Builders of small assembly machines need a ready-made linear axis: an enclosed ball screw linear module with its servo, lying flat on a machine bed and moving a tooling plate to and fro for two shifts a day. At present their fitters align loose rails and screws by hand.

It works indoors, dry, at 10 to 40 °C, where small parts get dropped on it. No dust rating is needed. The host machine supplies the drive and the guarding, and needs a home signal and two end-of-travel signals.

It must fit:
- **Bed:** M5 threads in two rows 105 mm apart, every 200 mm.
- **Tooling plate:** underside 78 mm above the bed, with nothing of the axis higher. Eight M6 in two rows 123 mm apart, at ±35 and ±61 mm along the travel, and a 6 mm dowel midway in each row.
- **Servo in stock:** 60 mm flange, body 62 mm square (64 at one collar) and 124 mm long, pilot 50 mm, four M5 on 70 mm, shaft 14 × 30 mm; 1.27 N m, 3.8 N m peak, 3,000 rpm, no brake.

The maker is a machine shop with hand assembly. It can't grind long parts, and tooling must pay back within two years.

| Need | Target |
|---|---|
| Usable travel | at least 450 mm |
| Payload | 75 kg |
| Continuous thrust, also at one row of the plate's screws | 600 N |
| Speed | 400 mm/s |
| Repeatability | ±0.02 mm |
| Length with servo | at most 960 mm |
| Width without cables | at most 165 mm |
| Mass | at most 14 kg |
| Parts over 5 mm falling straight down | kept off screw and rails |
| Runaway into either end, peak torque on | load stopped; axis usable after inspection |
| Greasing, setting switches | tooling plate stays on |
| Works cost without servo | 500 euros at 1,500 a year |

The designer's answer:

**What the servo settles**

The servo is given, so the screw's lead is the first choice. At 90% efficiency, a 10 mm lead gives 2π × 1.27 N m × 0.9 / 0.01 m = 718 N, and 3,000 rpm gives 500 mm/s. A 5 mm lead reaches only 250 mm/s, and a 20 mm lead pushes with only 359 N. I take 16 × 10, driven 1:1. At peak torque it pushes with about 2,150 N.

The screw runs 637 mm between its bearings on a root of about 12.9 mm. Held firmly at one end and simply supported at the other, it whirls at about 6,000 rpm, twice its top speed, and buckles at about 14 kN. A rolled C7 screw has lead accuracy enough, because the brief asks for repeatability and not for absolute accuracy. The nut's axial play counts, though, and isn't specified yet. A ground screw would eat into the 500 euros.

Beside the axis, the motor would make it 135 + 62 = 197 mm wide, against 165. So it sits in line, and the whole comes to 868 mm. The motor's widest collar is 64 mm square. With the screw 36 mm above the bed, that collar clears the bed by 4 mm.

**Two rails, and a roof between two wings**

I size the guides for 88 kg, the brief's 75 kg with a margin. Over one row of the plate's screws that is 863 N × 61.5 mm = 53 N m, which a single rail under the screw would have to hold level with blocks only 34 mm wide. Two size 15 rails, 76 mm apart, take it as 700 N up on one and down on the other, and leave the middle to the screw.

Thrust at one row of the plate's screws twists the carriage with 718 N × 61.5 mm = 44 N m. Over the blocks' 63 mm spacing that is 350 N sideways on each of the four. Thrust at plate height adds 718 × 42 / 63 / 2 = 240 N up or down, and an 88 kg payload puts 267 N on each of the more heavily loaded pair. With the payload over a corner of the plate's screw pattern as well, a block gets at most about 2.4 kN; size 15 blocks are rated at about 10 kN.

For the enclosure I weigh a steel band over a central slot. The carriage would have to rise through the slot and spread again to rows 123 mm apart, all under 78 mm. The band would also wear and need rollers. No dust rating is asked, so I use a fixed roof, held only at its ends, and bring the carriage out at both sides as two wings 11 mm wide. The wings clear the roof by 1 mm sideways, and the carriage's top clears the roof's ribs by 1.5 mm. The price is an open gap 13 mm high along each side.

**Fixing one end of the screw, and hiding it**

The motor end gets a pair of 7001 angular contact bearings, clamped on the screw by a locknut and in the housing by a retainer. At the far end the outer ring of a 6000 bearing slides in its bore. From 20 to 40 °C the aluminium base outgrows the steel screw by 637 × 11.5 × 10⁻⁶ × 20 = 0.15 mm, and the ring has 1 mm to move.

The carriage could stop short of the bearing housing. Instead it has a tunnel and runs up to 64 mm over it and its retainer. Without this the axis would be 932 mm long. That still fits, but it pays for 64 mm more base, roof and screw.

The housing stands on two feet near the motor and on a pedestal right under the bearings. Between them it narrows to 40 mm, so that the guide blocks pass on both sides. A jaw coupling inside lets the motor come off without moving the screw.

**When it runs into the end**

At 500 mm/s, 88 kg holds 11 J. I estimate 14.6 J with the carriage and the turning parts. A slot sensor trips 2 mm past the stroke, and peak torque stops the load in 14.6 J / 2,150 N = 6.8 mm. So I leave 10 mm before a bumper, which gives sensor and drive about 2 ms to react at full speed.

Each bumper is solid polyurethane of 95 Shore A, with 9 mm of squeeze before metal meets metal. With the peak thrust still on, I estimate 6.5 mm of squeeze and up to 10.2 kN. Even when the carriage bottoms, its blocks are still on the 660 mm rails.

The near bumper is a ring round the screw. The same ring at the far end would push at its mid-height, 20 mm above the seat of the support housing, and pry with about 200 N m. A low saddle under the screw pushes about 11 mm above the seat: 10.2 kN × 11 mm = 112 N m. Six M6 screws hold this housing. At 10 N m each pulls with about 8.3 kN. With only 5 kN each, they resist 5 × (4 × 16.5 + 2 × 6) = 390 N m about the base's end. Two 6 mm dowels take the shear: 180 N/mm² even with no friction, against about 240 for soft pins. The bearing housing has two such dowels; there 10.2 kN × 15.5 mm / 72.5 mm = 2.2 kN lifts the pedestal, whose two M5 screws pull with about 6 kN.

**Making it without a long grinder**

The base is a 6063 extrusion with floor, rail plinths, walls and T-slots from one die. Its underside is milled first. Then the seats of rails and housings are cut in one set-up, so their alignment comes from the milling machine. In steel the same base would weigh 10.5 kg instead of 3.6 and take the module to about 18 kg.

Roof, carriage, motor adapter and bearing housing are extrusions too, since one constant section gives each of them most of its shape. The support housing changes too much along its length and is milled from 6061 bar. The end plate is milled from 6061 plate. The end cap is deep and rounded, so it is moulded in ABS with 1° of draft outside. Retainer and striker plate are laser-cut C45, and the bumpers are moulded. Locknut and spacers are turned from C45, and the sensor flag is bent from sheet steel.

I buy the ball screw, rails, blocks, bearings, coupling, servo, slot sensors and fasteners.

**Order of assembly**

Rails go down first, then plugs, dowels, end plate and blocks. On the bench, the carriage, both housings with their bumpers, the locknut, one coupling hub and the motor adapter go onto the screw. This unit is lowered onto blocks and dowels and screwed down, and the nut's six screws are tightened last, with the carriage near the fixed end. The motor follows, then end cap, roof, sensors and flag.

**Check**

| Target | Verdict |
|---|---|
| Travel 450 mm | met: 500 mm; rails of eleven 60 mm pitches allow it |
| Payload 75 kg | met: 88 kg, lying flat only, centred within the plate's screw pattern |
| Thrust 600 N | met by calculation: 718 N, which leaves 118 N for the drag of guides and seals |
| Speed 400 mm/s | met: 500 mm/s |
| Repeatability ±0.02 mm | to be tested, once the nut's play is specified |
| Two shifts a day | to be worked out from load ratings and the buyer's duty cycle, then tested: life of bearings, screw and blocks |
| Length 960 mm | met: 868 mm |
| Width 165 mm | met: 149 mm over the sensors |
| Mass 14 kg | estimated at 11 kg; to be weighed |
| Falling parts | met straight down: the slot between roof and wall is 3 mm wide and lies outside the rails |
| Runaway | to be tested |
| Greasing, switches | met: three sensors, for home and both ends, slide in an outside slot; for greasing, end cap and roof come off lengthwise under the plate |
| Bed, plate, servo | met: bed holes at 105 × 200 mm, plate at 78 mm, pilot bore 50 mm; the bed's M5 screws go in with the roof off |
| 500 euros | not costed; served by the rolled screw, the extrusions and the plain roof; the two-year payback of dies and moulds must be worked out too |

Some weak spots stay open, and the buyer must still be asked about them. A part that bounces can enter the side gaps. The roof is no step: I estimate that 50 to 200 N at mid-span presses it onto the carriage. It needs a warning mark, which isn't in the model yet. With the carriage at the motor end, it must be drawn out about 190 mm at the far end before it can be lifted off, and further if the tooling plate is longer than the carriage. The pedestal's screws are reached only with the module off its bed. Changing the ring bumper means drawing the screw out of its fixed bearings. After a runaway under power, bumpers, nut and fixed bearings must be inspected.

design.py (build123d, millimetres) builds the pieces and their assembly, and ends with product, the parts list, where each made piece names the folder of its shop programs. Its other words: bodies: what moves as one, the first standing still; joins: how the copies of a body hold; joints: a tree, each at 0 in the pose drawn; flexible: thin and springy; stops: copies that meet at the end of a range; couples: gears, screws, belts and cables; order: each copy with the way it comes from, and how far; show: about six seconds of the product at work; stands: false if it is held, hung or bolted down; mounted: what a wall, door or bench holds; part_of: the larger machine; carries: the load of its use; yearly: how many are made in a year; spec: the ratings, loads, sizes and flows of such a product; drives: what moves each axis; tools: tool points with their payload; unit: two parts of one bought reducer or screw; harnesses: wires and cables with their ends, holds and runs, cut to length. Part 1 of 2:

FILE: design.py
"""Enclosed ball screw linear module, 135 wide, 500 stroke, with an inline 400 W servo motor."""
from functools import cache
from math import acos, cos, pi, radians, sin, tan

from build123d import *


# Main sizes. x is across, y runs along the travel from the motor's mounting face, z is up.
stroke = 500
overtravel, bumper_room = 10, 9  # to each bumper; from there until the carriage bottoms on a housing
lead = 10
axis_z = 36
base_length = stroke + 215
end_gap = 0.5  # from the end plate to the motor adapter, and at each end of the cover
base_y0, base_y1 = -end_gap, base_length - end_gap
base_half = 67.5
roof_z = 73.5
home_y, carriage_length = 118.5, 140  # middle of the carriage
stop_reach = carriage_length / 2 + overtravel + bumper_room
near_stop_y, far_stop_y = home_y - stop_reach, home_y + stroke + stop_reach  # the faces on which it bottoms
pilot_play, lead_in = 0.02, 0.3  # on spigots; at bores
mill_r, die_r = 6.5, 0.5  # in milled corners; in the corners of extruded sections

# Outline that base, cover, end plate and end cap share
side_z, shoulder_angle = 44, 60
ridge_x, roof_angle = 33.5, 13
ridge_r, eave_r = 15, 4
heel_z, heel_angle = 6, 15
band_z0, band_z1, band_depth = 12, 23, 0.5
end_half = 67
end_screws = [(side * x, z) for x, z in ((62.5, 39.5), (59.5, 8)) for side in (1, -1)]
shoulder_slope, roof_slope = tan(radians(shoulder_angle)), tan(radians(roof_angle))
eave_x = (side_z + base_half * shoulder_slope - roof_z - ridge_x * roof_slope) / (shoulder_slope - roof_slope)
eave_z = roof_z - (eave_x - ridge_x) * roof_slope

# Base
base_top = 48
relief_half, relief_depth = 32, 1
toe_x, toe_z = 65.3, 2
slot_z, slot_mouth, slot_width, slot_lip, slot_depth = 29, 3.5, 5.8, 1.9, 5.5  # T-slot for ISO 4032 M3 nuts
mouth_chamfer, lip_chamfer, lip_root, slot_chamfer = 0.5, 0.3, 0.15, 0.8
wall_x, low_wall_x, low_wall_z = 58, 62.5, 20  # inner faces of the side walls
floor_z, gutter_z, seat_z = 7, 12, 16  # middle floor, side floors and rail seats
datum_width, datum_height = 2, 2.5  # shoulder beside each rail
mount_x, mount_pitch, mount_count = 52.5, 200, 4
mount_bolt_y, mount_thread_y, mount_pin_ys = base_y0 + 70, base_y0 + 45, (base_y0 + 145, base_y0 + 545)
mount_bolts = [(side * mount_x, mount_bolt_y + k * mount_pitch) for side in (1, -1) for k in range(mount_count)]
mount_threads = [(side * mount_x, mount_thread_y + k * mount_pitch) for side in (1, -1) for k in range(mount_count)]
mount_pins, mount_pin_d = [(-mount_x, y) for y in mount_pin_ys], 6
mount_bore_depth, seat_thread, end_thread, gutter_r = 4, 11.5, 13, 2
skim = 0.5  # what is milled off a floor where a housing stands on it

# Linear guides: rail 15 and square block 15
rail_x, rail_y, rail_length = 38, 30, stroke + 160  # the blocks stay on the rails from stop to stop
rail_width, rail_height, rail_waist, rail_pitch, rail_end, rail_bore_depth = 15, 15, 10, 60, 30, 5.3
rail_holes = [rail_end + k * rail_pitch for k in range(rail_length // rail_pitch)]
rail_screws = [(side * rail_x, rail_y + y) for side in (1, -1) for y in rail_holes]
plug_thick, plug_fit, plug_lead = 1.1, 0.15, 0.2  # caps in the rails' counterbores
plinth_in, plinth_out = rail_x - rail_width / 2, rail_x + rail_width / 2
block_width, block_height, block_gap, block_holes = 34, 28, 4.3, 26
block_length, block_steel, block_seal, block_thread = 56.3, 39.3, 1.5, 6  # the short pattern, as the MSA15S
block_ys = (-39, 24)  # from the carriage's middle; the far pair leaves room for the support housing's toes
block_top = seat_z + block_height

# Ball screw: ball nut 16 and screw end 12
screw_d, ball_circle, groove_r = 16, 16.2, 1.65
drive_d, drive_length = 10, 15
journal_d, journal_length, lock_thread = 12, 36, 12
tail_d, tail_length = 10, 11.5
tail_key, tail_key_depth = 5, 5  # a hexagon socket, to hold the screw against the locknut and to turn it by hand
seat_fit = 0.01  # bearing journals are k5
clip_groove_d, clip_groove, clip_thick = 9.6, 1.1, 1  # DIN 471, 10
nut_d, nut_length, nut_flange_d, nut_flange, nut_flats, nut_circle = 28, 37, 48, 10, 40, 38  # with end-cap returns, 47 overall
nut_holes = [(nut_circle / 2 * sin(radians(a)), nut_circle / 2 * cos(radians(a))) for a in (-45, 0, 45, 135, 180, 225)]
lower_nut_holes, upper_nut_holes = nut_holes[:3], nut_holes[3:]
nipple_angle, nipple_seat_r, nipple_port, nipple_thread = 22.5, 22.5, 6.5, 5.5
nipple_square, nipple_height, nipple_chamfer, nipple_axis, nipple_reach = 9, 12.5, 1.5, 8, 14  # DIN 71412 C

# Carriage
wing_in, wing_out, wing_top, wing_bottom = 56, 67, 78, 50
wing_x = (wing_in + wing_out) / 2
wing_threads, wing_thread_depth, wing_pin_d, wing_pin_depth = (-61, -35, 35, 61), 12, 6, 10
wing_screws = [(side * wing_x, y) for side in (1, -1) for y in wing_threads]
wing_pins = [(side * wing_x, 0) for side in (1, -1)]
wing_chamfer, wing_heel = 0.5, 1
side_hole_y, side_hole_z, side_hole_depth = 25, 61, 7  # for the sensor flag, on either wing
inner_seat_z, outer_seat_z = 59.5, 51.5  # under the heads of the blocks' screws
saddle_top, saddle_flat, saddle_x, saddle_edge_z, neck_z = 68, 36, 48.5, 65, 59.5
lip_width, lip_height = 2, 3  # datum for the blocks of one rail
leg_x = rail_x + block_width / 2
tunnel_half, tunnel_z, tunnel_flare, notch_y = 21, 58, 5, -54.5  # clears the bearing housing and the swollen bumper
scallop_width, scallop_y, scallop_z = 15, 50, 47  # room for a grease gun at the far blocks' nipples
boss_y0, boss_y1 = 12.5, 52.5  # faces of the nut boss
anvil_z, anvil_r = floor_z + 1.5, 2  # lower edge and corners of the faces between which the bumpers are squeezed
striker_half, striker_thick, striker_way = 28, 5, 20  # a plate on the nut's flange, flat over its three lower screws
nut_seat_d = nut_d + 0.3  # the nut finds the screw's axis before it is tightened
nut_seat_depth, screw_way_d, nut_thread = nut_length + 0.5, 18, 12
block_screws = [(side * (rail_x + way * block_holes / 2), y + along * block_holes / 2, z)
                for way, z in ((-1, inner_seat_z), (1, outer_seat_z)) for side in (1, -1) for y in block_ys for along in (1, -1)]

# Cover
cover_half, cover_skirt_z, cover_lap, cover_play = 55, 61, 6, 0.5  # it laps into the end cap
cover_length = base_length + cover_lap - 2 * end_gap
cover_wall, cover_skirt, cover_rib_z, cover_rib_half = 2.5, 5, 69.5, 5  # its underside
cover_screw_x, cover_screw_ys = 25, (20, base_y1 - 2)

# End plate
plate_thick, plate_corner, plate_chamfer = 5, 2, 0.5
window_width, window_height, window_r = 64, 63, 5
notch_x, notch_width = 64, 7

# End cap
cap_length, cap_crown, cap_round, cap_corner_r, cap_foot_r, cap_draft = 29.5, 450, 10, 12, 1.5, 1
cap_crease = 0.15  # the crown cuts this deep into the rounded edge
cap_wall, cap_web, cap_root_r, cap_waist_r = 2.5, 1.8, 0.7, 1.5
cap_notch_length, cap_notch_width, cap_notch_depth, cap_notch_r = 10, 6.5, 5, 1.2
cap_channel_length = 20  # how far each notch runs on behind the wall
cap_recess_half, cap_bore_d, cap_bore_r = 19, 8, 0.2
cap_upper_seat = 18.5  # further out, where no thin wall is left beside the head
cap_lower_seat = 3
cap_seats = [(x, z, cap_upper_seat if z > slot_z else cap_lower_seat) for x, z in end_screws]
cap_core_length, cap_core_width, cap_core_z = 9, 5.2, 39.2  # coring of the upper bosses
cap_pad_x, cap_pad_width, cap_pad_length, cap_pad_r = 42, 18, 23, 2  # they run from the rim, so that they draw

# Motor: servo 60
motor_length, motor_square, motor_round = 124, 62, 5
flange_square, flange_thick, flange_r, flange_hole = 60, 8, 5, 5.8
motor_circle, pilot_d, pilot_length, shaft_d, shaft_length = 70, 50, 3, 14, 30
flute_r, flute_blend = 12.5, 2
stator_flute_r = 13.2  # deeper, to clear the screw heads
collar_y, collar_thick, collar_square, collar_flute_r = -84.5, 3, 64, 11.5
outlet_height, outlet_x = 25, 45
power_y, power_width, power_pad_x, power_boss_d = -71.5, 15, 35, 10
encoder_y, encoder_width, encoder_nose, encoder_x = -113.5, 8, (6, 8), 55
cable_d, cable_x = 6, 80
stub = 5  # the leads of encoder and sensors are cut off at their outlets
rotor_d, rotor_y0, rotor_y1, rotor_end = 30, -70, -18, -100
motor_holes = [(motor_circle / 2 * cos(radians(a)), motor_circle / 2 * sin(radians(a))) for a in (45, 135, 225, 315)]

# Coupling: a bought set of two jaw hubs 14 and a spider 14, free of backlash
hub_d, hub_length, hub_gap, jaw_length, jaw_inner_d = 30, 15, 13, 12, 16
hub_slit, hub_screw_seat, hub_chamfer = 1, 4, 0.5
motor_clamp, screw_clamp = (3, 11), (4, 10)  # thread and place of each hub's screw; each grips with three times the peak torque
jaw_angle, jaw_lead = 54, 1  # a jaw's width before its flanks are hollowed; their entry chamfer
lobe_circle, lobe_d, lobe_preload = 23, 9, 0.1  # the crowned lobes are squeezed so much at each flank
spider_thick, spider_hole, spider_play, pip_d = 10, 10, 0.25, 3

# Fixed end: a matched pair of 7001 bearings, face to face
fixed_d, bearing_width = 28, 8
spacer_d, spacer_bore, spacer_length, spacer_chamfer = 17, journal_d + 0.05, 5.5, 0.2
locknut_flats, locknut_length, locknut_face_d, locknut_bevel, lock_pitch = 22, 8, 21, 30, 1
set_screw_z, set_screw_length, pad_d, pad_length = 3, 3, 2.4, 2
screw_y = shaft_length + hub_gap
shoulder_y = screw_y + drive_length + journal_length
retainer_y = shoulder_y - spacer_length
bearing_y = retainer_y - 2 * bearing_width
ring_nip = 0.02  # the outer rings stand proud of the housing, so that the retainer clamps them as it seats
shim_d, shim_bore, shim_thick = fixed_d - 0.1, 20, 0.5  # DIN 988; its thickness is picked at assembly, in steps of 0.05, to give the nip
shim_y = bearing_y - shim_thick
housing_y1 = retainer_y - ring_nip
locknut_y = bearing_y - spacer_length - locknut_length
retainer_thick, retainer_hole, retainer_thread = 5.5, 21, 12
retainer_y1 = retainer_y + retainer_thick
retainer_screws = [(x * 14.5, z * 14.5) for x in (1, -1) for z in (1, -1)]

# Motor adapter and bearing housing
adapter_thick, adapter_half, adapter_z0 = 8, 34, 4.3
adapter_play = 0.3  # in its recess in the base
ear_length, ear_thick, ear_x, ear_half, ear_chamfer = 26, 6, 19, 31, 1
adapter_screws = [(x * 29, z * 7) for x in (1, -1) for z in (1, -1)]
adapter_bore_depth, adapter_thread = 4.2, 11
housing_half, trough_d, trough_half, trough_y1 = 20, 33, 14, 67.5
foot_half, foot_thick, foot_x, waist_r = 45, 10, 39.5, 5.5  # flange and feet end at the near stop
foot_z = seat_z + foot_thick
foot_screws, foot_pins = ([(side * foot_x, y) for side in (1, -1)] for y in (23, 13.5))
pin_d, pin_length, pin_depth, pin_fit = 6, 16, 8, 0.03  # tight in the base
keel_half, keel_z, pedestal_z = 18, floor_z + 1, floor_z - skim  # under the bearings the keel stands on the base's floor
pedestal_screws = [(side * 8, bearing_y + bearing_width) for side in (1, -1)]  # from below
pedestal_head_z, pedestal_bore_d, pedestal_thread = 3.2, 10, 11
land_y, land_width, land_length = (trough_y1 + retainer_y) / 2, 44, 30  # the milled place on the floor

# Bumpers, solid, of 95 Shore A (shear modulus 10 N/mm2): a ring round the screw at the fixed end, a saddle under it at the far end.
# The payload at top speed brings 14.6 J with the turning parts. With its tip sliding in grease, either stops it in 18% of its length if it coasts,
# in 20% under the rated thrust, and in under 25% under the peak thrust, at up to 10.2 kN; swollen so, it still has 1 of room all round.
bumper_z, bumper_corner, bumper_r = 11, 3, 0.5  # its lower side
ring_width, ring_top, ring_corner = 32, 52, 8
ring_length = home_y - overtravel + boss_y0 - retainer_y1
far_width, far_top, far_length, far_way = 46, 34, 26, 22  # low, so that it hardly pries at the support housing
far_bumper_y = home_y + stroke + overtravel + boss_y1 + nut_flange + striker_thick + far_length  # its foot
stems = [(side * 6, 17) for side in (1, -1)]
stem_d, stem_fit, stem_tip_d, stem_length, stem_depth = 6, 0.1, 5.2, 5, 5.5
barb_fit, barb_land, barb_zs = 0.7, 0.3, (-3.2, -1.2)  # two rings that hold each stem in its hole

# Floating end: one 6000 bearing
support_y, support_thick, support_wall = far_stop_y, 26.5, 17
support_half, support_top_half = 36, 30  # of its body and its ears
support_z, support_foot, support_foot_half = gutter_z - skim, 15, 55.5  # it stands across plinths and gutters
support_foot_z = support_z + support_foot
step_y, step_half = rail_y + rail_length, wall_x - 0.5  # of the base's seat for it
toe_length, toe_chamfer = 17, 2.5  # the toes reach under the carriage, up to the rails
pocket_half, pocket_top, pocket_depth = 29, 38, far_bumper_y - support_y  # between the toes, for the bumper
chin_half = 24  # the pocket's back runs down behind the base's end
boss_way_d, boss_way_y = 14, base_y1 - end_gap - support_y  # room for the end cap's lower bosses
# Six M6 in two rows: with 60% of their preload the seat stays shut up to 15 kN on the bumper
support_screws = [(side * x, support_y + y) for side in (1, -1) for x, y in ((36.5, -9.5), (48, -9.5), (48, 1))]
stop_pins = [(side * 39, support_y - 1) for side in (1, -1)]  # fitted: they centre the housing, and take the shear that friction doesn't
stop_hole_depth = pin_length - pin_depth + 1
support_chamfer, floating_d, gap_depth, ear_setback = 0.5, 26, 8, 0.5
tail_y = support_y + support_wall + 1

# Slot sensors, which slide in the T-slot on the cables' side, and their flag on the wing
sensor_depth, sensor_thick, sensor_z0, sensor_z1, plug_z0 = 14, 6.4, 23, 45, 6
sensor_slot, sensor_slot_depth, sensor_holes, sensor_ear, sensor_ear_thick = 5, 9, 19, 6.2, 3
tongue_width, tongue_thick, tongue_length, tongue_play = 10.2, 4, 5, 0.1  # of each sensor's plug
sensor_lead_d, sensor_lead_z = 3.9, 10
beam_x = base_half + sensor_depth / 2
flag_length, flag_z1, flag_z2, flag_corner = 70, 55, 68, 1  # its plate
flag_width, flag_thick, flag_bend, flag_step_z, flag_z0 = 15, 0.6, 0.6, 53, 38  # its blade
# The flag cuts a limit's beam so far past the stroke: at the peak torque the payload stops in 6.8, short of the bumpers
limit_trip, home_trip = 2, 9  # and the home beam so far into it
limit_reach = flag_width / 2 + limit_trip
sensor_ys = (home_y - limit_reach, home_y + flag_width / 2 + home_trip, home_y + stroke + limit_reach)
sensor_screw_ys = [y + end * sensor_holes / 2 for y in sensor_ys for end in (-1, 1)]

# Metric coarse screws: pitch, clearance hole, counterbore
METRIC = {3: (0.5, 3.4, 6), 4: (0.7, 4.5, 7.5), 5: (0.8, 5.5, 9.5), 6: (1, 6.6, 11)}
CAP_HEAD = {3: (5.5, 2.5), 4: (7, 3), 5: (8.5, 4), 6: (10, 5)}  # ISO 4762: head, key
BUTTON_HEAD = {3: (5.7, 1.65, 2), 4: (7.6, 2.2, 2.5), 5: (9.5, 2.75, 3)}  # ISO 7380: head, height, key
SUNK_HEAD = {4: (9, 2.5), 5: (11.2, 3)}  # ISO 10642: head, key
SLOT_NUT = (5.5, 2.4)  # ISO 4032 M3: flats, height
EAR_HOLE = 3.2  # for M3, in the sensors
TAP_ROOM = 2.5  # pitches of drilled hole under a blind thread

UP = (Align.CENTER, Align.CENTER, Align.MIN)
DOWN = (Align.CENTER, Align.CENTER, Align.MAX)
FORWARD = Rot(-90, 0, 0)  # a piece's z points along the travel
BACKWARD = Rot(90, 0, 0)  # a piece's z points to the motor
RIGHT, LEFT, UNDER = Rot(0, 90, 0), Rot(0, -90, 0), Rot(180, 0, 0)
OUTSIDE = Plane.YZ.location  # a piece's x points along the travel, its y up, its z out of the cables' side


def across(y):
    """The cross-section at y, drawn in x and z. It faces the motor."""
    return Plane.XZ.offset(-y)


def both_sides(half):
    """A whole outline from the corners of its right half."""
    return [*half, *[(-x, z) for x, z in reversed(half)]]


def at_height(z, places):
    return [(x, y, z) for x, y in places]


def shoulder_x(z):
    return base_half - (z - side_z) / shoulder_slope


def shoulder_z(x):
    return side_z + (base_half - x) * shoulder_slope


def corners_at(sketch, x, z):
    """The two corners of a symmetric sketch at -x and x."""
    return [v for v in sketch.vertices() if abs(abs(v.X) - x) < 0.01 and abs(v.Y - z) < 0.01]


def hole(d, depth):
    """A hole down from each current location."""
    Cylinder(d / 2, depth, align=DOWN, mode=Mode.SUBTRACT)


def tapped(d, depth):
    """A blind tapped hole."""
    pitch = METRIC[d][0]
    hole(d, depth)
    hole(d - pitch, depth + TAP_ROOM * pitch)


def bore(d, depth):
    """A seat with a lead-in."""
    hole(d, depth)
    Cone(d / 2, d / 2 + lead_in, lead_in, align=DOWN, mode=Mode.SUBTRACT)


def countersunk(d, depth):
    """A hole for an ISO 10642 screw."""
    clearance, head = METRIC[d][1], SUNK_HEAD[d][0]
    hole(clearance, depth)
    Cone(clearance / 2, head / 2, (head - clearance) / 2, align=DOWN, mode=Mode.SUBTRACT)


def hex_socket(key, top, depth):
    with BuildSketch(Plane.XY.offset(top)) as socket:
        RegularPolygon(key / 2, 6, major_radius=False, rotation=30)
    extrude(socket.sketch, amount=-depth, mode=Mode.SUBTRACT)


def make_base():
    band_x, datum_x = base_half - band_depth, plinth_out + datum_width
    lip_x, slot_x, mouth, inside = base_half - slot_lip, base_half - slot_depth, slot_mouth / 2, slot_width / 2
    with BuildPart() as base:
        with BuildSketch(across(base_y0)) as section:
            Polygon(*both_sides([
                (relief_half, relief_depth), (relief_half + relief_depth, 0), (toe_x, 0),
                (base_half - (heel_z - toe_z) * tan(radians(heel_angle)), toe_z), (base_half, heel_z),
                (base_half, band_z0), (band_x, band_z0 + band_depth), (band_x, band_z1 - band_depth), (base_half, band_z1),
                (base_half, side_z), (shoulder_x(base_top), base_top), (wall_x, base_top),
                (wall_x, band_z1), (low_wall_x, low_wall_z), (low_wall_x, gutter_z), (datum_x, gutter_z),
                (datum_x, seat_z + datum_height), (plinth_out, seat_z + datum_height), (plinth_out, seat_z),
                (plinth_in, seat_z), (plinth_in, floor_z)]), align=None)
            for x, z in ((wall_x, band_z1), (low_wall_x, low_wall_z), (low_wall_x, gutter_z)):
                fillet(corners_at(section, x, z), gutter_r)
            for x, z in ((wall_x, base_top), (datum_x, gutter_z), (datum_x, seat_z + datum_height), (plinth_in, floor_z)):
                fillet(corners_at(section, x, z), die_r)
            slot = [(base_half, mouth + mouth_chamfer), (base_half - mouth_chamfer, mouth), (lip_x + lip_chamfer, mouth), (lip_x, mouth + lip_chamfer),
                    (lip_x, inside - lip_root), (lip_x - lip_root, inside), (slot_x + slot_chamfer, inside), (slot_x, inside - slot_chamfer)]
            slot += [(x, -z) for x, z in reversed(slot)]
            for side in (1, -1):
                Polygon(*[(side * x, slot_z + side * z) for x, z in slot], align=None, mode=Mode.SUBTRACT)
        extrude(amount=-base_length)
        # The rails and the bearing housing's feet stand on the same two seats
        with Locations(*at_height(seat_z, rail_screws)):
            tapped(4, seat_thread)
        with Locations(*at_height(seat_z, foot_screws)):
            tapped(5, seat_thread)
        with Locations(*at_height(seat_z, foot_pins)):
            hole(pin_d - pin_fit, pin_depth)
        with BuildSketch(Plane.XY.offset(pedestal_z)):  # land for its pedestal
            with Locations((0, land_y)):
                RectangleRounded(land_width, land_length, mill_r)
        extrude(amount=skim, mode=Mode.SUBTRACT)
        with Locations(*[Pos(x, y, relief_depth) * UNDER for x, y in pedestal_screws]):
            hole(METRIC[5][1], floor_z)
            hole(pedestal_bore_d, pedestal_head_z - relief_depth)
        with BuildSketch(Plane.XY.offset(support_z)):  # seat for the support housing
            with Locations((0, base_y1)):
                RectangleRounded(2 * step_half, 2 * (base_y1 - step_y), mill_r)
        extrude(amount=low_wall_z - support_z, mode=Mode.SUBTRACT)
        with Locations(*at_height(support_z, support_screws)):
            hole(6, support_z)
        with Locations(*at_height(support_z, stop_pins)):
            hole(pin_d - pin_fit, pin_depth)
        # Mounting: M5 from above, M6 from below, two 6 H7 dowel holes
        with Locations(*at_height(gutter_z + die_r, mount_bolts)):
            hole(METRIC[5][1], gutter_z + die_r)
            hole(METRIC[5][2], mount_bore_depth + die_r)
        with Locations(*at_height(gutter_z, mount_threads)):
            hole(6, gutter_z)
        with Locations(*at_height(gutter_z, mount_pins)):
            hole(mount_pin_d, gutter_z)
        with BuildSketch(Plane.XY.offset(adapter_z0 - adapter_play)):  # room for the motor adapter
            RectangleRounded(2 * (adapter_half + adapter_play), 2 * (adapter_thick + mill_r), mill_r)
        extrude(amount=seat_z, mode=Mode.SUBTRACT)
        # End plate and end cap
        with Locations(*[Pos(x, y, z) * way for x, z in end_screws for y, way in ((base_y0, BACKWARD), (base_y1, FORWARD))]):
            tapped(4, end_thread)
    return base.part


def make_cover():
    inner_x, inner_top = cover_half - cover_skirt, roof_z - cover_wall
    rib_in, rib_out, flank = cover_screw_x - cover_rib_half, cover_screw_x + cover_rib_half, inner_top - cover_rib_z
    inner_eave = (inner_x, inner_top - (inner_x - ridge_x) * roof_slope)
    with BuildPart() as cover:
        with BuildSketch(across(0)) as section:
            Polygon(*both_sides([
                (rib_in - flank, inner_top), (rib_in, cover_rib_z), (rib_out, cover_rib_z), (rib_out + flank, inner_top), (ridge_x, inner_top),
                inner_eave, (inner_x, cover_skirt_z), (cover_half, cover_skirt_z), (cover_half, shoulder_z(cover_half)),
                (eave_x, eave_z), (ridge_x, roof_z)]), align=None)
            fillet(corners_at(section, ridge_x, roof_z), ridge_r)
            fillet(corners_at(section, eave_x, eave_z), eave_r)
            fillet(corners_at(section, *inner_eave), eave_r - cover_wall)
            fillet(corners_at(section, cover_half, cover_skirt_z) + corners_at(section, inner_x, cover_skirt_z), die_r)
        extrude(amount=-cover_length)
        with Locations(*[(side * cover_screw_x, y, roof_z) for side in (1, -1) for y in cover_screw_ys]):
            countersunk(4, roof_z - cover_rib_z)
    return cover.part


def end_outline(bottom=relief_depth):
    """The right half of the end plate and of the end cap, before rounding."""
    return [(end_half - (heel_z - bottom) * tan(radians(heel_angle)), bottom), (end_half, heel_z),
            (end_half, shoulder_z(end_half)), (eave_x, eave_z), (ridge_x, roof_z)]


def make_end_plate():
    with BuildPart() as plate:
        with BuildSketch(across(0)) as outline:
            Polygon(*both_sides(end_outline()), align=None)
            fillet(corners_at(outline, *end_outline()[0]), plate_corner)
            fillet(corners_at(outline, eave_x, eave_z), eave_r)
            with Locations(*[(side * end_half, slot_z) for side in (1, -1)]):  # nuts slide into the T-slots here
                SlotCenterToCenter(2 * (end_half - notch_x), notch_width, mode=Mode.SUBTRACT)
        extrude(amount=plate_thick)
        chamfer(plate.faces().sort_by(Axis.Y)[0].edges(), plate_chamfer)
        with BuildSketch(across(0)):
            with Locations((0, axis_z)):
                RectangleRounded(window_width, window_height, window_r)
            with Locations(*end_screws):
                Circle(METRIC[4][1] / 2)
        extrude(amount=plate_thick, mode=Mode.SUBTRACT)
    return plate.part


def cap_crown_sphere(inset, mode):
    with Locations((0, axis_z, cap_length - cap_crown)):
        Sphere(cap_crown - inset, rotation=(90, 0, 0), mode=mode)


@cache
def cap_body(inset):
    """The end cap as a solid, smaller all round by inset. Its z runs along the travel, its y up."""
    _, heel, shoulder, eave, ridge = half = end_outline(-cap_round)
    with BuildPart() as body:
        with BuildSketch() as outline:
            Polygon(*both_sides(half), align=None)
            fillet(corners_at(outline, *ridge), ridge_r)
            fillet(corners_at(outline, *heel) + corners_at(outline, *shoulder), cap_corner_r)
            if inset:
                fillet(corners_at(outline, *eave), cap_corner_r)
                offset(amount=-inset)
        extrude(amount=cap_length + cap_wall, taper=cap_draft)
        cap_crown_sphere(inset or -cap_crease, Mode.INTERSECT)
        fillet([e for e in body.faces().filter_by(GeomType.SPHERE).edges() if e.bounding_box().max.Y > 0], cap_round - inset)
        split(bisect_by=Plane((0, relief_depth + inset, 0), z_dir=(0, 1, -tan(radians(cap_draft)))))
        fillet(body.faces().sort_by(Axis.Y)[0].edges().sort_by(Axis.Z)[1:], cap_foot_r)
        if not inset:
            cap_crown_sphere(0, Mode.INTERSECT)
            fillet([e for e in body.edges().filter_by(GeomType.LINE) if abs(abs(e.center().X) - eave_x) < 1], eave_r)
    return body.part


@cache
def cap_outside():
    """The end cap as it looks from outside: still solid, with its band, pads and counterbores."""
    with BuildPart() as band:  # the base's side band runs on round the cap
        with Locations((0, band_z0 - band_depth)):
            Box(2 * (end_half + cap_wall), band_z1 - band_z0 + 2 * band_depth, cap_length + cap_wall, align=(Align.CENTER, Align.MIN, Align.MIN))
        add(cap_body(band_depth), mode=Mode.SUBTRACT)
        chamfer([e for e in band.edges(Select.NEW) if e.center().Z > band_depth], 2 * band_depth)
    with BuildPart() as recess:  # and down the middle of its crown
        Box(2 * cap_recess_half, (band_z0 + band_z1) / 2, cap_length, align=(Align.CENTER, Align.MIN, Align.MIN))
        cap_crown_sphere(band_depth, Mode.SUBTRACT)
    with BuildPart() as counterbores:
        for x, z, seat in cap_seats:
            with Locations((x, z, seat)):
                Cone(cap_bore_d / 2, cap_bore_d / 2 + cap_length * tan(radians(cap_draft / 2)), cap_length, align=UP)
        fillet([e for e in counterbores.edges().filter_by(GeomType.CIRCLE) if e.arc_center.Z < cap_length], cap_bore_r)
    with BuildPart() as pads:  # in line with the base's feet
        with BuildSketch():
            with Locations(*[(side * cap_pad_x, 0) for side in (1, -1)]):
                Rectangle(cap_pad_width, cap_wall, align=(Align.CENTER, Align.MIN))
        extrude(amount=cap_pad_length, taper=cap_draft / 2)
        fillet(pads.edges().filter_by(Axis.Y).group_by(Axis.Z)[-1], cap_pad_r)
    with BuildPart() as cap:
        add(cap_body(0))
        add(pads.part)
        fillet([e for e in cap.edges(Select.NEW) if e.center().Z > cap_root_r], cap_root_r)
        for cut in (band, recess, counterbores):
            add(cut.part, mode=Mode.SUBTRACT)
    return cap.part


@cache
def cap_hollows():
    """All that is taken out of the end cap from its open side."""
    (upper_x, upper_z), _, (lower_x, lower_z), _ = end_screws
    boss_r, box_x, box_z = cap_bore_d / 2 + cap_web, end_half - cap_notch_depth - cap_web, slot_z - cap_notch_width / 2 - cap_web
    with BuildPart() as room:
        with BuildSketch() as floor:  # what the bosses and the boxes behind the notches leave free
            Rectangle(2 * end_half, roof_z, align=(Align.CENTER, Align.MIN))
            for side in (1, -1):
                with Locations((side * upper_x, upper_z)):
                    Circle(boss_r, mode=Mode.SUBTRACT)
                with Locations((side * end_half, 0)):
                    RectangleRounded(2 * (end_half - lower_x + boss_r), 2 * (lower_z + boss_r), boss_r, mode=Mode.SUBTRACT)
                with Locations((side * end_half, box_z)):
                    RectangleRounded(2 * (end_half - box_x), upper_z - box_z + cap_notch_r + cap_web, cap_notch_r + cap_web,
                                     align=(Align.CENTER, Align.MIN), mode=Mode.SUBTRACT)
            fillet([v for v in floor.vertices() if abs(abs(v.X) - box_x) < 0.01 and v.Y > slot_z], cap_waist_r)
        extrude(amount=cap_length, taper=cap_draft / 2)
        add(cap_body(cap_wall), mode=Mode.INTERSECT)
        fillet([e for e in room.edges(Select.NEW) if e.center().Z > cap_root_r], cap_root_r)
    with BuildPart() as openings:
        with BuildSketch():  # the cover lies in this rebate
            with Locations((0, roof_z)):
                Rectangle(2 * base_half, 2 * (roof_z - cover_skirt_z + cover_play))
        extrude(amount=cover_lap, taper=cap_draft)
        fillet(openings.edges().group_by(Axis.Z)[-1], cover_play)
        with BuildSketch():  # notches, in which the T-slots run out
            with Locations(*[(side * end_half, slot_z) for side in (1, -1)]):
                RectangleRounded(2 * cap_notch_depth, cap_notch_width, cap_notch_r)
        extrude(amount=cap_notch_length, taper=cap_draft)
        fillet(openings.edges().group_by(Axis.Z)[-1], cap_root_r)
        with BuildSketch():  # the upper bosses are cored up to the screws' seats
            with Locations(*[(side * upper_x, cap_core_z) for side in (1, -1)]):
                SlotOverall(cap_core_length, cap_core_width, rotation=90)
        extrude(amount=cap_upper_seat - cap_wall, taper=cap_draft / 2)
        fillet(openings.edges().group_by(Axis.Z)[-1], cap_notch_r)
        with BuildSketch():  # channels behind the wall
            with Locations(*[(side * (end_half - (cap_notch_depth + cap_wall) / 2), slot_z) for side in (1, -1)]):
                RectangleRounded(cap_notch_depth - cap_wall, cap_notch_width, cap_notch_r)
        extrude(amount=cap_channel_length, taper=cap_draft)
        fillet(openings.edges().group_by(Axis.Z)[-1], cap_root_r)
        for x, z, seat in cap_seats:
            with Locations((x, z)):
                Cone(METRIC[4][1] / 2 + seat * tan(radians(cap_draft / 2)), METRIC[4][1] / 2, seat, align=UP)
    return room.part, openings.part


def make_end_cap():
    with BuildPart() as cap:
        add(cap_outside())
        for hollow in cap_hollows():
            add(hollow, mode=Mode.SUBTRACT)
    return cap.part


def make_carriage():
    """Built about the middle of its length, with heights from the underside of the base."""
    end = carriage_length / 2
    with BuildPart() as carriage:
        with BuildSketch(across(-end)) as section:
            Polygon(*both_sides([
                (leg_x + lip_width, block_top), (leg_x + lip_width, wing_bottom), (wing_out, wing_bottom), (wing_out, wing_top),
                (wing_in, wing_top), (wing_in, neck_z), (saddle_x, neck_z), (saddle_x, saddle_edge_z), (saddle_flat, saddle_top)]), align=None)
            chamfer(corners_at(section, wing_out, wing_bottom), wing_heel)
            chamfer(corners_at(section, wing_out, wing_top) + corners_at(section, wing_in, wing_top), wing_chamfer)
            for x, z in ((leg_x + lip_width, wing_bottom), (wing_in, neck_z), (saddle_x, neck_z), (saddle_x, saddle_edge_z)):
                fillet(corners_at(section, x, z), die_r)
            with Locations((-leg_x, block_top)):
                Rectangle(lip_width, lip_height, align=(Align.MAX, Align.MAX))
        extrude(amount=-carriage_length)
        with BuildSketch(across(boss_y0)):  # nut boss, as wide as the nut's flange; its near face meets the bumper
            with Locations((0, anvil_z)):
                RectangleRounded(nut_flats, tunnel_z - anvil_z, anvil_r, align=(Align.CENTER, Align.MIN))
        extrude(amount=boss_y0 - boss_y1)
        for y, ceiling in ((boss_y0, tunnel_z), (notch_y, saddle_top)):  # passes over the housing; open above the locknut
            with BuildSketch(Plane.XY.offset(block_top)):
                with Locations((0, y)):
                    RectangleRounded(2 * tunnel_half, carriage_length, mill_r, align=(Align.CENTER, Align.MAX))
            extrude(amount=ceiling - block_top, mode=Mode.SUBTRACT)
        with BuildSketch(Plane.XY.offset(block_top)):  # the tunnel's mouth clears the roots of the housing's flange
            Polygon(*both_sides([(tunnel_half + tunnel_flare, -end), (tunnel_half, tunnel_flare - end)]), align=None)
        extrude(amount=tunnel_z - block_top, mode=Mode.SUBTRACT)
        with BuildSketch(Plane.XY.offset(block_top)):
            with Locations(*[(side * rail_x, end) for side in (1, -1)]):
                RectangleRounded(scallop_width, 2 * (end - scallop_y), mill_r)
        extrude(amount=scallop_z - block_top, mode=Mode.SUBTRACT)
        with Locations((0, end, block_top)):  # open round the nut's flange, and ahead of its nipple
            Box(2 * tunnel_half, 2 * (end - boss_y1), saddle_top, align=UP, mode=Mode.SUBTRACT)
        with Locations(Pos(0, boss_y1, axis_z) * FORWARD):  # ball nut 16
            bore(nut_seat_d, nut_seat_depth)
            hole(screw_way_d, boss_y1 - boss_y0)
            with Locations(*nut_holes):
                tapped(5, nut_thread)
        with Locations(*block_screws):  # square block 15
            hole(METRIC[4][1], saddle_top - block_top)
            Cylinder(METRIC[4][2] / 2, wing_top - block_top, align=UP, mode=Mode.SUBTRACT)
        # Tooling face: eight M6 and two 6 H7
        with Locations(*at_height(wing_top, wing_screws)):
            tapped(6, wing_thread_depth)
        with Locations(*at_height(wing_top, wing_pins)):
            bore(wing_pin_d, wing_pin_depth)
        with Locations(*[Pos(side * wing_out, y, side_hole_z) * way for side, way in ((1, RIGHT), (-1, LEFT)) for y in (side_hole_y, -side_hole_y)]):
            tapped(5, side_hole_depth)
    return carriage.part


def make_motor_adapter():
    with BuildPart() as adapter:
        with BuildSketch(across(0)):
            with Locations((0, adapter_z0)):
                Rectangle(2 * adapter_half, cover_rib_z - adapter_z0, align=(Align.CENTER, Align.MIN))
        extrude(amount=-adapter_thick)
        with BuildSketch(Plane.XY.offset(cover_rib_z)) as ears:  # carry the cover
            with Locations(*[(side * (ear_x + ear_half) / 2, ear_length / 2) for side in (1, -1)]):
                Rectangle(ear_half - ear_x, ear_length)
            chamfer(ears.vertices().group_by(Axis.Y)[-1], ear_chamfer)
        extrude(amount=-ear_thick)
        with Locations(*[(side * cover_screw_x, cover_screw_ys[0], cover_rib_z) for side in (1, -1)]):
            hole(4, ear_thick)
        with Locations(Pos(0, 0, axis_z) * BACKWARD):  # servo 60 input; the housing's spigot enters the same bore
            hole(pilot_d, adapter_thick)
            with Locations(*motor_holes):
                hole(5, adapter_thick)
            with Locations(*adapter_screws):
                hole(METRIC[4][1], adapter_thick)
                hole(METRIC[4][2], adapter_bore_depth)
        chamfer([e for e in adapter.edges().filter_by(GeomType.CIRCLE) if abs(e.radius - pilot_d / 2) < 0.01], lead_in)
    return adapter.part


def make_bearing_housing():
    """Holds the angular contact pair and surrounds the coupling. It stands on two feet at the motor and on a pedestal under the bearings."""
    with BuildPart() as housing:
        with BuildSketch(across(adapter_thick)) as section:
            Polygon(*both_sides([(keel_half, keel_z), (keel_half, seat_z), (foot_half, seat_z), (foot_half, foot_z), (adapter_half, foot_z),
                                 (adapter_half, base_top)]), align=None)
        extrude(amount=adapter_thick - housing_y1)
        with BuildSketch():  # the waist passes between the guide blocks
            with Locations(*[(side * (housing_half + foot_half / 2), near_stop_y) for side in (1, -1)]):
                RectangleRounded(foot_half, housing_y1, waist_r, align=(Align.CENTER, Align.MIN))
        extrude(amount=base_top, mode=Mode.SUBTRACT)
        with Locations((0, trough_y1, axis_z)):
            Box(2 * housing_half, housing_y1 - trough_y1, 2 * housing_half, align=(Align.CENTER, Align.MIN, Align.CENTER))
        with Locations((0, trough_y1, pedestal_z)):
            Box(2 * keel_half, housing_y1 - trough_y1, keel_z - pedestal_z, align=(Align.CENTER, Align.MIN, Align.MIN))
        with BuildSketch(across(adapter_thick)):
            with Locations((0, axis_z)):
                Circle((pilot_d - pilot_play) / 2)
            add(section.sketch_local, mode=Mode.INTERSECT)
        extrude(amount=pilot_length)
        chamfer(housing.faces().sort_by(Axis.Y)[0].edges().filter_by(GeomType.CIRCLE), lead_in)
        with Locations(Pos(0, 0, axis_z) * BACKWARD):
            hole(trough_d, trough_y1)
        with BuildSketch(Plane.XY.offset(axis_z)):  # open above, for the keys of the clamp screws and the set screw
            RectangleRounded(2 * trough_half, 2 * trough_y1, mill_r)
        extrude(amount=housing_half, mode=Mode.SUBTRACT)
        with Locations(Pos(0, housing_y1, axis_z) * FORWARD):  # housing seat 7001, H7
            bore(fixed_d, housing_y1 - shim_y)
            hole(retainer_hole, housing_y1 - trough_y1)
            with Locations(*retainer_screws):
                tapped(4, retainer_thread)
        with Locations(Pos(0, adapter_thick, axis_z) * BACKWARD):
            with Locations(*adapter_screws):
                tapped(4, adapter_thread)
        with Locations(*[Pos(x, y, pedestal_z) * UNDER for x, y in pedestal_screws]):
            tapped(5, pedestal_thread)
        with Locations(*at_height(foot_z, foot_screws)):
            hole(METRIC[5][1], foot_thick)
        with Locations(*at_height(foot_z, foot_pins)):
            hole(pin_d + pilot_play, foot_thick)
    return housing.part


def support_section():
    """The support housing as seen along the travel."""
    chin_root = chin_half + support_z - anvil_z
    with BuildSketch(across(0)) as section:
        Polygon(*both_sides([(chin_half, anvil_z), (chin_root, support_z), (support_foot_half, support_z), (support_foot_half, support_foot_z),
                             (support_half, support_foot_z), (support_half, base_top), (support_top_half, cover_rib_z)]), align=None)
        with Locations((0, cover_rib_z)):
            RectangleRounded(2 * ear_x, 2 * (cover_rib_z - axis_z - housing_half), mill_r, mode=Mode.SUBTRACT)
        fillet(corners_at(section, support_half, support_foot_z) + corners_at(section, chin_root, support_z), mill_r)
        chamfer(corners_at(section, support_foot_half, support_foot_z), support_chamfer)
    return section.sketch


def make_support_housing():
    """Holds the floating bearing, the far bumper and the far end of the cover. Built from its inner face."""
    section = support_section()
    with BuildPart() as support:
        extrude(section, amount=-support_thick)
        extrude(section, amount=toe_length)
        with Locations((0, 0, support_foot_z)):  # ahead of the stop face only the toes stay
            Box(2 * support_foot_half, toe_length, cover_rib_z, align=(Align.CENTER, Align.MAX, Align.MIN), mode=Mode.SUBTRACT)
        with BuildSketch():  # their corners are bevelled, to clear those of the base's seat
            with Locations(*[(side * support_foot_half, -toe_length) for side in (1, -1)]):
                RegularPolygon(toe_chamfer, 4)
        extrude(amount=support_foot_z, mode=Mode.SUBTRACT)
        with BuildSketch(across(pocket_depth)):  # the bumper stands on the back of this pocket, and swells in it
            RectangleRounded(2 * pocket_half, 2 * pocket_top, mill_r)
        extrude(amount=pocket_depth + toe_length, mode=Mode.SUBTRACT)
        for depth, top in ((gap_depth, cover_skirt_z), (ear_setback, cover_rib_z)):  # the side gap stays clear; the carriage bottoms below it
            with Locations((0, 0, base_top)):
                Box(2 * support_foot_half, depth, top - base_top, align=(Align.CENTER, Align.MIN, Align.MIN), mode=Mode.SUBTRACT)
        with Locations(Pos(0, support_thick, axis_z) * FORWARD):  # housing seat 6000, H7; the outer ring floats
            bore(floating_d, support_thick - support_wall)
            hole(screw_way_d, support_thick)
        with Locations(*[Pos(x, support_thick, z) * FORWARD for x, z in end_screws[2:]]):
            hole(boss_way_d, support_thick - boss_way_y)
        with Locations(*[Pos(x, pocket_depth, z) * BACKWARD for x, z in stems]):
            hole(stem_d, stem_depth)
        with Locations(*[(x, y - support_y, support_foot_z) for x, y in support_screws]):
            hole(METRIC[6][1], support_foot)
        with Locations(*[Pos(x, y - support_y, support_z) * UNDER for x, y in stop_pins]):
            bore(pin_d + pilot_play, stop_hole_depth)
        with Locations(*[(side * cover_screw_x, cover_screw_ys[1] - support_y, cover_rib_z) for side in (1, -1)]):
            hole(4, cover_rib_z - cover_skirt_z)
    return support.part


def make_bearing_retainer():
    """Built on the screw's axis, with y down. It reaches down over the pedestal, to back the whole bumper."""
    with BuildPart() as retainer:
        with BuildSketch():
            with Locations((0, -housing_half)):
                RectangleRounded(2 * housing_half, housing_half + axis_z - anvil_z, anvil_r, align=(Align.CENTER, Align.MIN))
            Circle(retainer_hole / 2, mode=Mode.SUBTRACT)
        extrude(amount=retainer_thick)
        with Locations(*at_height(retainer_thick, retainer_screws)):
            countersunk(4, retainer_thick)
        with Locations(*[(x, axis_z - z, retainer_thick) for x, z in stems]):
            hole(stem_d, retainer_thick)
    return retainer.part


def make_striker_plate():
    """Meets the far bumper. Built like the nut, on the screw's axis, with y down."""
    with BuildPart() as striker:
        with BuildSketch() as outline:
            Rectangle(2 * striker_half, axis_z - anvil_z, align=(Align.CENTER, Align.MIN))
            Circle(striker_way / 2, mode=Mode.SUBTRACT)
            fillet(outline.vertices(), anvil_r)
        extrude(amount=striker_thick)
        with Locations(*at_height(striker_thick, lower_nut_holes)):
            countersunk(5, striker_thick)
    return striker.part


def make_spacer():
    with BuildPart() as spacer:
        Cylinder(spacer_d / 2, spacer_length, align=UP)
        Hole(spacer_bore / 2)
        chamfer(spacer.edges().filter_by(GeomType.CIRCLE), spacer_chamfer)
    return spacer.part


def make_locknut():
    """A hexagon, so that a socket tightens it from the open end of the housing. Its face z = locknut_length bears on the spacer."""
    face_r, bevel = locknut_face_d / 2, locknut_length / 4
    outer_r = face_r + bevel / tan(radians(locknut_bevel))
    with BuildPart() as nut:
        with BuildSketch():
            RegularPolygon(locknut_flats / 2, 6, major_radius=False)
        extrude(amount=locknut_length)
        with BuildSketch(Plane.XZ):
            Polygon((0, 0), (face_r, 0), (outer_r, bevel), (outer_r, locknut_length - bevel), (face_r, locknut_length), (0, locknut_length), align=None)
        revolve(axis=Axis.Z, mode=Mode.INTERSECT)
        Hole(journal_d / 2)  # M12 x 1
        with Locations(Pos(0, -locknut_flats / 2, set_screw_z) * BACKWARD):
            hole(3, locknut_flats / 2)
    return nut.part


def make_lock_pad():
    """Lies under the locknut's set screw and spares the screw's thread."""
    with BuildPart() as pad:
        Cylinder(pad_d / 2, pad_length, align=UP)
    return pad.part


def clamp_place(x):
    """The seat of a hub's clamp screw."""
    return Pos(x, -hub_screw_seat, -hub_length / 2) * BACKWARD


def coupling_hub(bore_d, clamp_d, clamp_x):
    """Jaw hub 14 with a slit clamp. Its jaws stand on z = 0."""
    (_, clearance, notch), spread = METRIC[clamp_d], hub_d * tan(radians(jaw_angle / 2))
    with BuildPart() as hub:
        Cylinder(hub_d / 2, hub_length, align=DOWN)
        chamfer(hub.edges().filter_by(GeomType.CIRCLE).sort_by(Axis.Z)[0], hub_chamfer)
        with BuildSketch():
            with PolarLocations(0, 2, start_angle=45):
                Polygon((0, 0), (hub_d, -spread), (hub_d, spread), align=None)
            Circle(hub_d / 2, mode=Mode.INTERSECT)
            Circle(jaw_inner_d / 2, mode=Mode.SUBTRACT)
            with PolarLocations(lobe_circle / 2, 4):
                Circle(lobe_d / 2, mode=Mode.SUBTRACT)
        extrude(amount=jaw_length)
        with Locations((0, 0, jaw_length)):
            with PolarLocations(lobe_circle / 2, 4):
                Cone(lobe_d / 2, (lobe_d + jaw_lead) / 2, jaw_lead, align=DOWN, mode=Mode.SUBTRACT)
        with Locations(Pos(0, 0, -hub_length) * UNDER):
            bore(bore_d, hub_length)
        Box(hub_d, hub_slit, hub_length, align=(Align.MIN, Align.CENTER, Align.MAX), mode=Mode.SUBTRACT)
        with Locations(clamp_place(clamp_x)):
            Cylinder(notch / 2, hub_d, align=UP, mode=Mode.SUBTRACT)
            Box(hub_d, notch, hub_d, align=(Align.MIN, Align.CENTER, Align.MIN), mode=Mode.SUBTRACT)
            hole(clearance, hub_screw_seat)
            hole(clamp_d, hub_d)
    return hub.part

def make_motor_hub():
    return coupling_hub(shaft_d, *motor_clamp)


def make_screw_hub():
    return coupling_hub(drive_d, *screw_clamp)


def make_spider():
    with BuildPart() as spider:
        with BuildSketch():
            with PolarLocations(lobe_circle / 2, 4):
                Circle(lobe_d / 2 + lobe_preload)
            Circle(hub_d / 2 - spider_play, mode=Mode.INTERSECT)
            Circle(jaw_inner_d / 2 - spider_play)
            Circle(spider_hole / 2, mode=Mode.SUBTRACT)
        extrude(amount=spider_thick / 2, both=True)
        with PolarLocations(lobe_circle / 2, 2, start_angle=90):  # pips keep it off the hubs' faces
            Cylinder(pip_d / 2, hub_gap)
    return spider.part


def stemmed_pad(section, length):
    """A pad on two barbed stems. It stands on z = 0, with y up from the underside of the base."""
    stem_r, barb_r = (stem_d + stem_fit) / 2, (stem_d + barb_fit) / 2
    barbs = [corner for z in barb_zs for corner in ((barb_r, z - barb_land), (barb_r, z), (stem_r, z))]
    with BuildPart() as stem:
        with BuildSketch(Plane.XZ):
            Polygon((0, -stem_length), (stem_tip_d / 2, -stem_length), *barbs, (stem_r, 0), (0, 0), align=None)
        revolve(axis=Axis.Z)
    with BuildPart() as pad:
        extrude(section, amount=length)
        fillet(pad.edges().group_by(Axis.Z)[-1], bumper_r)
        with Locations(*stems):
            add(stem.part)
    return pad.part


def make_bumper():
    """A closed ring, so that its thin sides can't splay."""
    with BuildSketch() as section:
        with Locations((0, bumper_z)):
            Rectangle(ring_width, ring_top - bumper_z, align=(Align.CENTER, Align.MIN))
        fillet(corners_at(section, ring_width / 2, ring_top), ring_corner)
        fillet(corners_at(section, ring_width / 2, bumper_z), bumper_corner)
        with Locations((0, axis_z)):
            Circle(retainer_hole / 2, mode=Mode.SUBTRACT)
    return stemmed_pad(section.sketch, ring_length)


def make_far_bumper():
    """A squat saddle, which stays below the side gap."""
    with BuildSketch() as section:
        with Locations((0, bumper_z)):
            Rectangle(far_width, far_top - bumper_z, align=(Align.CENTER, Align.MIN))
        with Locations((0, axis_z)):
            Circle(far_way / 2, mode=Mode.SUBTRACT)
        fillet(section.vertices(), bumper_corner)
    return stemmed_pad(section.sketch, far_length)


def make_sensor_flag():
    """Built on the wing's face, with y up from the underside of the base. Its blade steps out into the sensors' beams."""
    inner, outer = (beam_x - wing_out + side * flag_thick / 2 for side in (-1, 1))
    step_top = flag_step_z + flag_thick
    with BuildPart() as flag:
        with BuildSketch():
            with Locations((0, (flag_z1 + flag_z2) / 2)):
                RectangleRounded(flag_length, flag_z2 - flag_z1, flag_corner)
            with Locations(*[(end * side_hole_y, side_hole_z) for end in (1, -1)]):
                Circle(METRIC[5][1] / 2, mode=Mode.SUBTRACT)
        extrude(amount=flag_thick)
        with BuildSketch(Plane.ZY) as blade:
            Polygon((0, flag_z1), (0, flag_step_z), (inner, flag_step_z), (inner, flag_z0), (outer, flag_z0), (outer, step_top),
                    (flag_thick, step_top), (flag_thick, flag_z1), align=None)
            fillet(corners_at(blade, 0, flag_step_z) + corners_at(blade, outer, step_top), flag_bend + flag_thick)
            fillet(corners_at(blade, inner, flag_step_z) + corners_at(blade, flag_thick, step_top), flag_bend)
        extrude(amount=flag_width / 2, both=True)
        fillet(flag.edges().filter_by(Axis.Z).group_by(Axis.Y)[0], flag_corner)
    return flag.part


def rail_outline(play=0.0):
    """Rail 15, with two ball tracks a side."""
    half, waist = rail_width / 2 + play, rail_waist / 2 + play
    return both_sides([(half - 0.5, 0), (half, 0.5), (half, 4), (waist, 6.5), (waist, 9), (half, 11.5), (half, 13),
                       (half - 2, rail_height + play)])


def make_rail():
    with BuildPart() as rail:
        with BuildSketch(across(0)):
            Polygon(*rail_outline(), align=None)
        extrude(amount=-rail_length)
        with Locations(*[(0, y, rail_height) for y in rail_holes]):
            hole(METRIC[4][1], rail_height)
            hole(METRIC[4][2], rail_bore_depth)
    return rail.part


def make_rail_plug():
    """Closes a counterbore flush with the rail, so that no dirt is carried under the blocks' wipers."""
    with BuildPart() as plug:
        Cylinder((METRIC[4][2] + plug_fit) / 2, plug_thick, align=DOWN)
        chamfer(plug.edges().group_by(Axis.Z)[0], plug_lead)
    return plug.part


def make_guide_block():
    """Square block 15: steel body, return caps, end wipers and a grease nipple toward +y."""
    with BuildPart() as block:
        for length, less in ((block_steel, 0), (block_length - 2 * block_seal, 0.4), (block_length, 0.8)):
            with BuildSketch(across(0)) as section:
                with Locations((0, block_gap)):
                    Rectangle(block_width - 2 * less, block_height - block_gap - less, align=(Align.CENTER, Align.MIN))
                chamfer(section.vertices(), 0.5)
                Polygon(*rail_outline(0.04), align=None, mode=Mode.SUBTRACT)
            extrude(amount=length / 2, both=True)
        with Locations(*[(x * block_holes / 2, y * block_holes / 2, block_height) for x in (1, -1) for y in (1, -1)]):
            hole(4, block_thread)
        with Locations(Pos(0, block_length / 2, block_height - 5) * FORWARD):
            Cylinder(2.5, 2.5, align=UP)
            with Locations((0, 0, 3.5)):
                Sphere(1.8)
    return block.part


def make_ball_screw():
    """Rolled 16 x 10, right hand, with screw end 12 at z = 0 and a journal for a 6000 bearing at the other end."""
    shoulder, tail = drive_length + journal_length, tail_y - screw_y
    turns, rest = divmod(tail - shoulder, lead)
    with BuildPart() as groove:
        with BuildLine():
            Helix(lead, lead, ball_circle / 2)
        with BuildSketch(Plane.XZ):
            with Locations((ball_circle / 2, 0)):
                Circle(groove_r)
        sweep(is_frenet=True)
    with BuildPart() as turn:
        Cylinder(screw_d / 2, lead, align=UP)
        for k in (-1, 0, 1):
            with Locations((0, 0, (k - 0.25) * lead)):
                add(groove.part, mode=Mode.SUBTRACT)
    with BuildPart() as last_turn:
        add(turn.part)
        split(bisect_by=Plane.XY.offset(rest), keep=Keep.BOTTOM)
    drive, journal, pin = drive_d / 2, journal_d / 2, tail_d / 2
    seat, clip = bearing_y - screw_y, tail + bearing_width
    with BuildPart() as ends:
        with BuildSketch(Plane.XZ):
            Polygon((0, 0), (drive - 0.5, 0), (drive, 0.5), (drive, drive_length), (journal - 0.5, drive_length), (journal, drive_length + 0.5),
                    (journal, seat), (journal + seat_fit / 2, seat), (journal + seat_fit / 2, shoulder), (0, shoulder), align=None)
            Polygon((0, tail), (pin + seat_fit / 2, tail), (pin + seat_fit / 2, clip),
                    (clip_groove_d / 2, clip), (clip_groove_d / 2, clip + clip_groove), (pin, clip + clip_groove), (pin, tail + tail_length - 0.5),
                    (pin - 0.5, tail + tail_length), (0, tail + tail_length), align=None)
        revolve(axis=Axis.Z)
        hex_socket(tail_key, tail + tail_length, tail_key_depth)
    return ends.part.fuse(*[Pos(0, 0, shoulder + k * lead) * turn.part for k in range(int(turns))], Pos(0, 0, tail - rest) * last_turn.part, glue=True)


NIPPLE_PLACE = Rot(0, 0, nipple_angle) * Pos(0, -nipple_seat_r, nut_flange / 2) * BACKWARD


def make_ball_nut():
    """Ball nut 16. The flange stands on z = 0."""
    # Its balls and returns aren't drawn, nor those of the guide blocks
    with BuildPart() as nut:
        with BuildSketch():
            Circle(nut_flange_d / 2)
            Rectangle(nut_flats, nut_flange_d, mode=Mode.INTERSECT)
            with Locations(*nut_holes):
                Circle(METRIC[5][1] / 2, mode=Mode.SUBTRACT)
        extrude(amount=nut_flange)
        Cylinder((nut_d - pilot_play) / 2, nut_length, align=DOWN)
        chamfer(nut.edges().group_by(Axis.Z)[0], 0.5)
        Hole(screw_d / 2 + 0.04)
        with Locations((0, 0, nut_flange), Pos(0, 0, -nut_length) * UNDER):  # wipers
            hole(screw_d + 4.5, 0.5)
        with Locations(NIPPLE_PLACE):
            hole(6, nipple_port)
            Box(nut_flats, nut_flange, nut_flange, align=UP, mode=Mode.SUBTRACT)
    return nut.part


def make_grease_nipple():
    """DIN 71412 C, M6. Its head points along y, out of the carriage's far end, so that a gun reaches it under the tooling."""
    tip = nipple_reach
    with BuildPart() as nipple:
        Box(nipple_square, nipple_square, nipple_height, align=UP)
        chamfer(nipple.edges().group_by(Axis.Z)[-1], nipple_chamfer)
        shank(6, nipple_thread)
        with BuildSketch(Plane.XY.offset(nipple_axis)):
            Polygon((0, 0), (3, 0), (3, tip - 5.5), (2, tip - 4.5), (2, tip - 3.5), (3.25, tip - 2.3), (3.25, tip - 1.5), (2, tip), (0, tip), align=None)
        revolve(axis=Axis((0, 0, nipple_axis), (0, 1, 0)))
    return nipple.part


def inner_ring(inside, outside):
    """The inner ring of a sealed ball bearing, with its balls."""
    # The 7001 is drawn like the 6000, without its contact angle
    pitch_r, ball_r = (inside + outside) / 4, 0.3 * (outside - inside) / 2
    with BuildPart() as ring:
        Cylinder(pitch_r - 1.5, bearing_width, align=UP)
        Hole(inside / 2)
        chamfer(ring.edges().filter_by(GeomType.CIRCLE).group_by(SortBy.RADIUS)[0], 0.3)
        with Locations((0, 0, bearing_width / 2)):
            with PolarLocations(pitch_r, 9, start_angle=20):
                Sphere(ball_r, rotation=(0, 90, 0))
    return ring.part


def outer_ring(inside, outside):
    """The outer ring of a sealed ball bearing, with both seals."""
    pitch_r, ball_r = (inside + outside) / 4, 0.3 * (outside - inside) / 2
    with BuildPart() as ring:
        with BuildSketch(Plane.XZ) as section:
            with Locations((pitch_r + 1.5, 0)):
                Rectangle(outside / 2 - pitch_r - 1.5, bearing_width, align=(Align.MIN, Align.MIN))
            chamfer(section.vertices().group_by(Axis.X)[-1], 0.3)
            with Locations((pitch_r, bearing_width / 2)):
                Circle(ball_r + 0.02, mode=Mode.SUBTRACT)
            with Locations((pitch_r + 0.03, 0.7), (pitch_r + 0.03, bearing_width - 0.7)):
                Rectangle(3, 0.8)
        revolve(axis=Axis.Z)
    return ring.part


def make_shim():
    """DIN 988, 20 x 28."""
    with BuildPart() as shim:
        Cylinder(shim_d / 2, shim_thick, align=UP)
        Hole(shim_bore / 2)
    return shim.part


def make_circlip():
    """DIN 471, 10."""
    with BuildPart() as clip:
        with BuildSketch():
            with Locations((0, -0.3)):
                Circle(clip_groove_d / 2 + 1.5)
            with Locations((1.9, 6.3), (-1.9, 6.3)):
                Circle(1.5)
                Circle(0.7, mode=Mode.SUBTRACT)
            Circle(clip_groove_d / 2, mode=Mode.SUBTRACT)
            Rectangle(1, tail_d, align=(Align.CENTER, Align.MIN), mode=Mode.SUBTRACT)
        extrude(amount=clip_thick)
    return clip.part


def fluted(y, square, radius, blend=0):
    """A section of the motor: a square with a flute at each corner."""
    with BuildSketch(across(y)) as section:
        Rectangle(square, square)
        with GridLocations(motor_square, motor_square, 2, 2):
            Circle(radius, mode=Mode.SUBTRACT)
        if blend:
            fillet(section.vertices(), blend)
    return across(y) * section.sketch_local
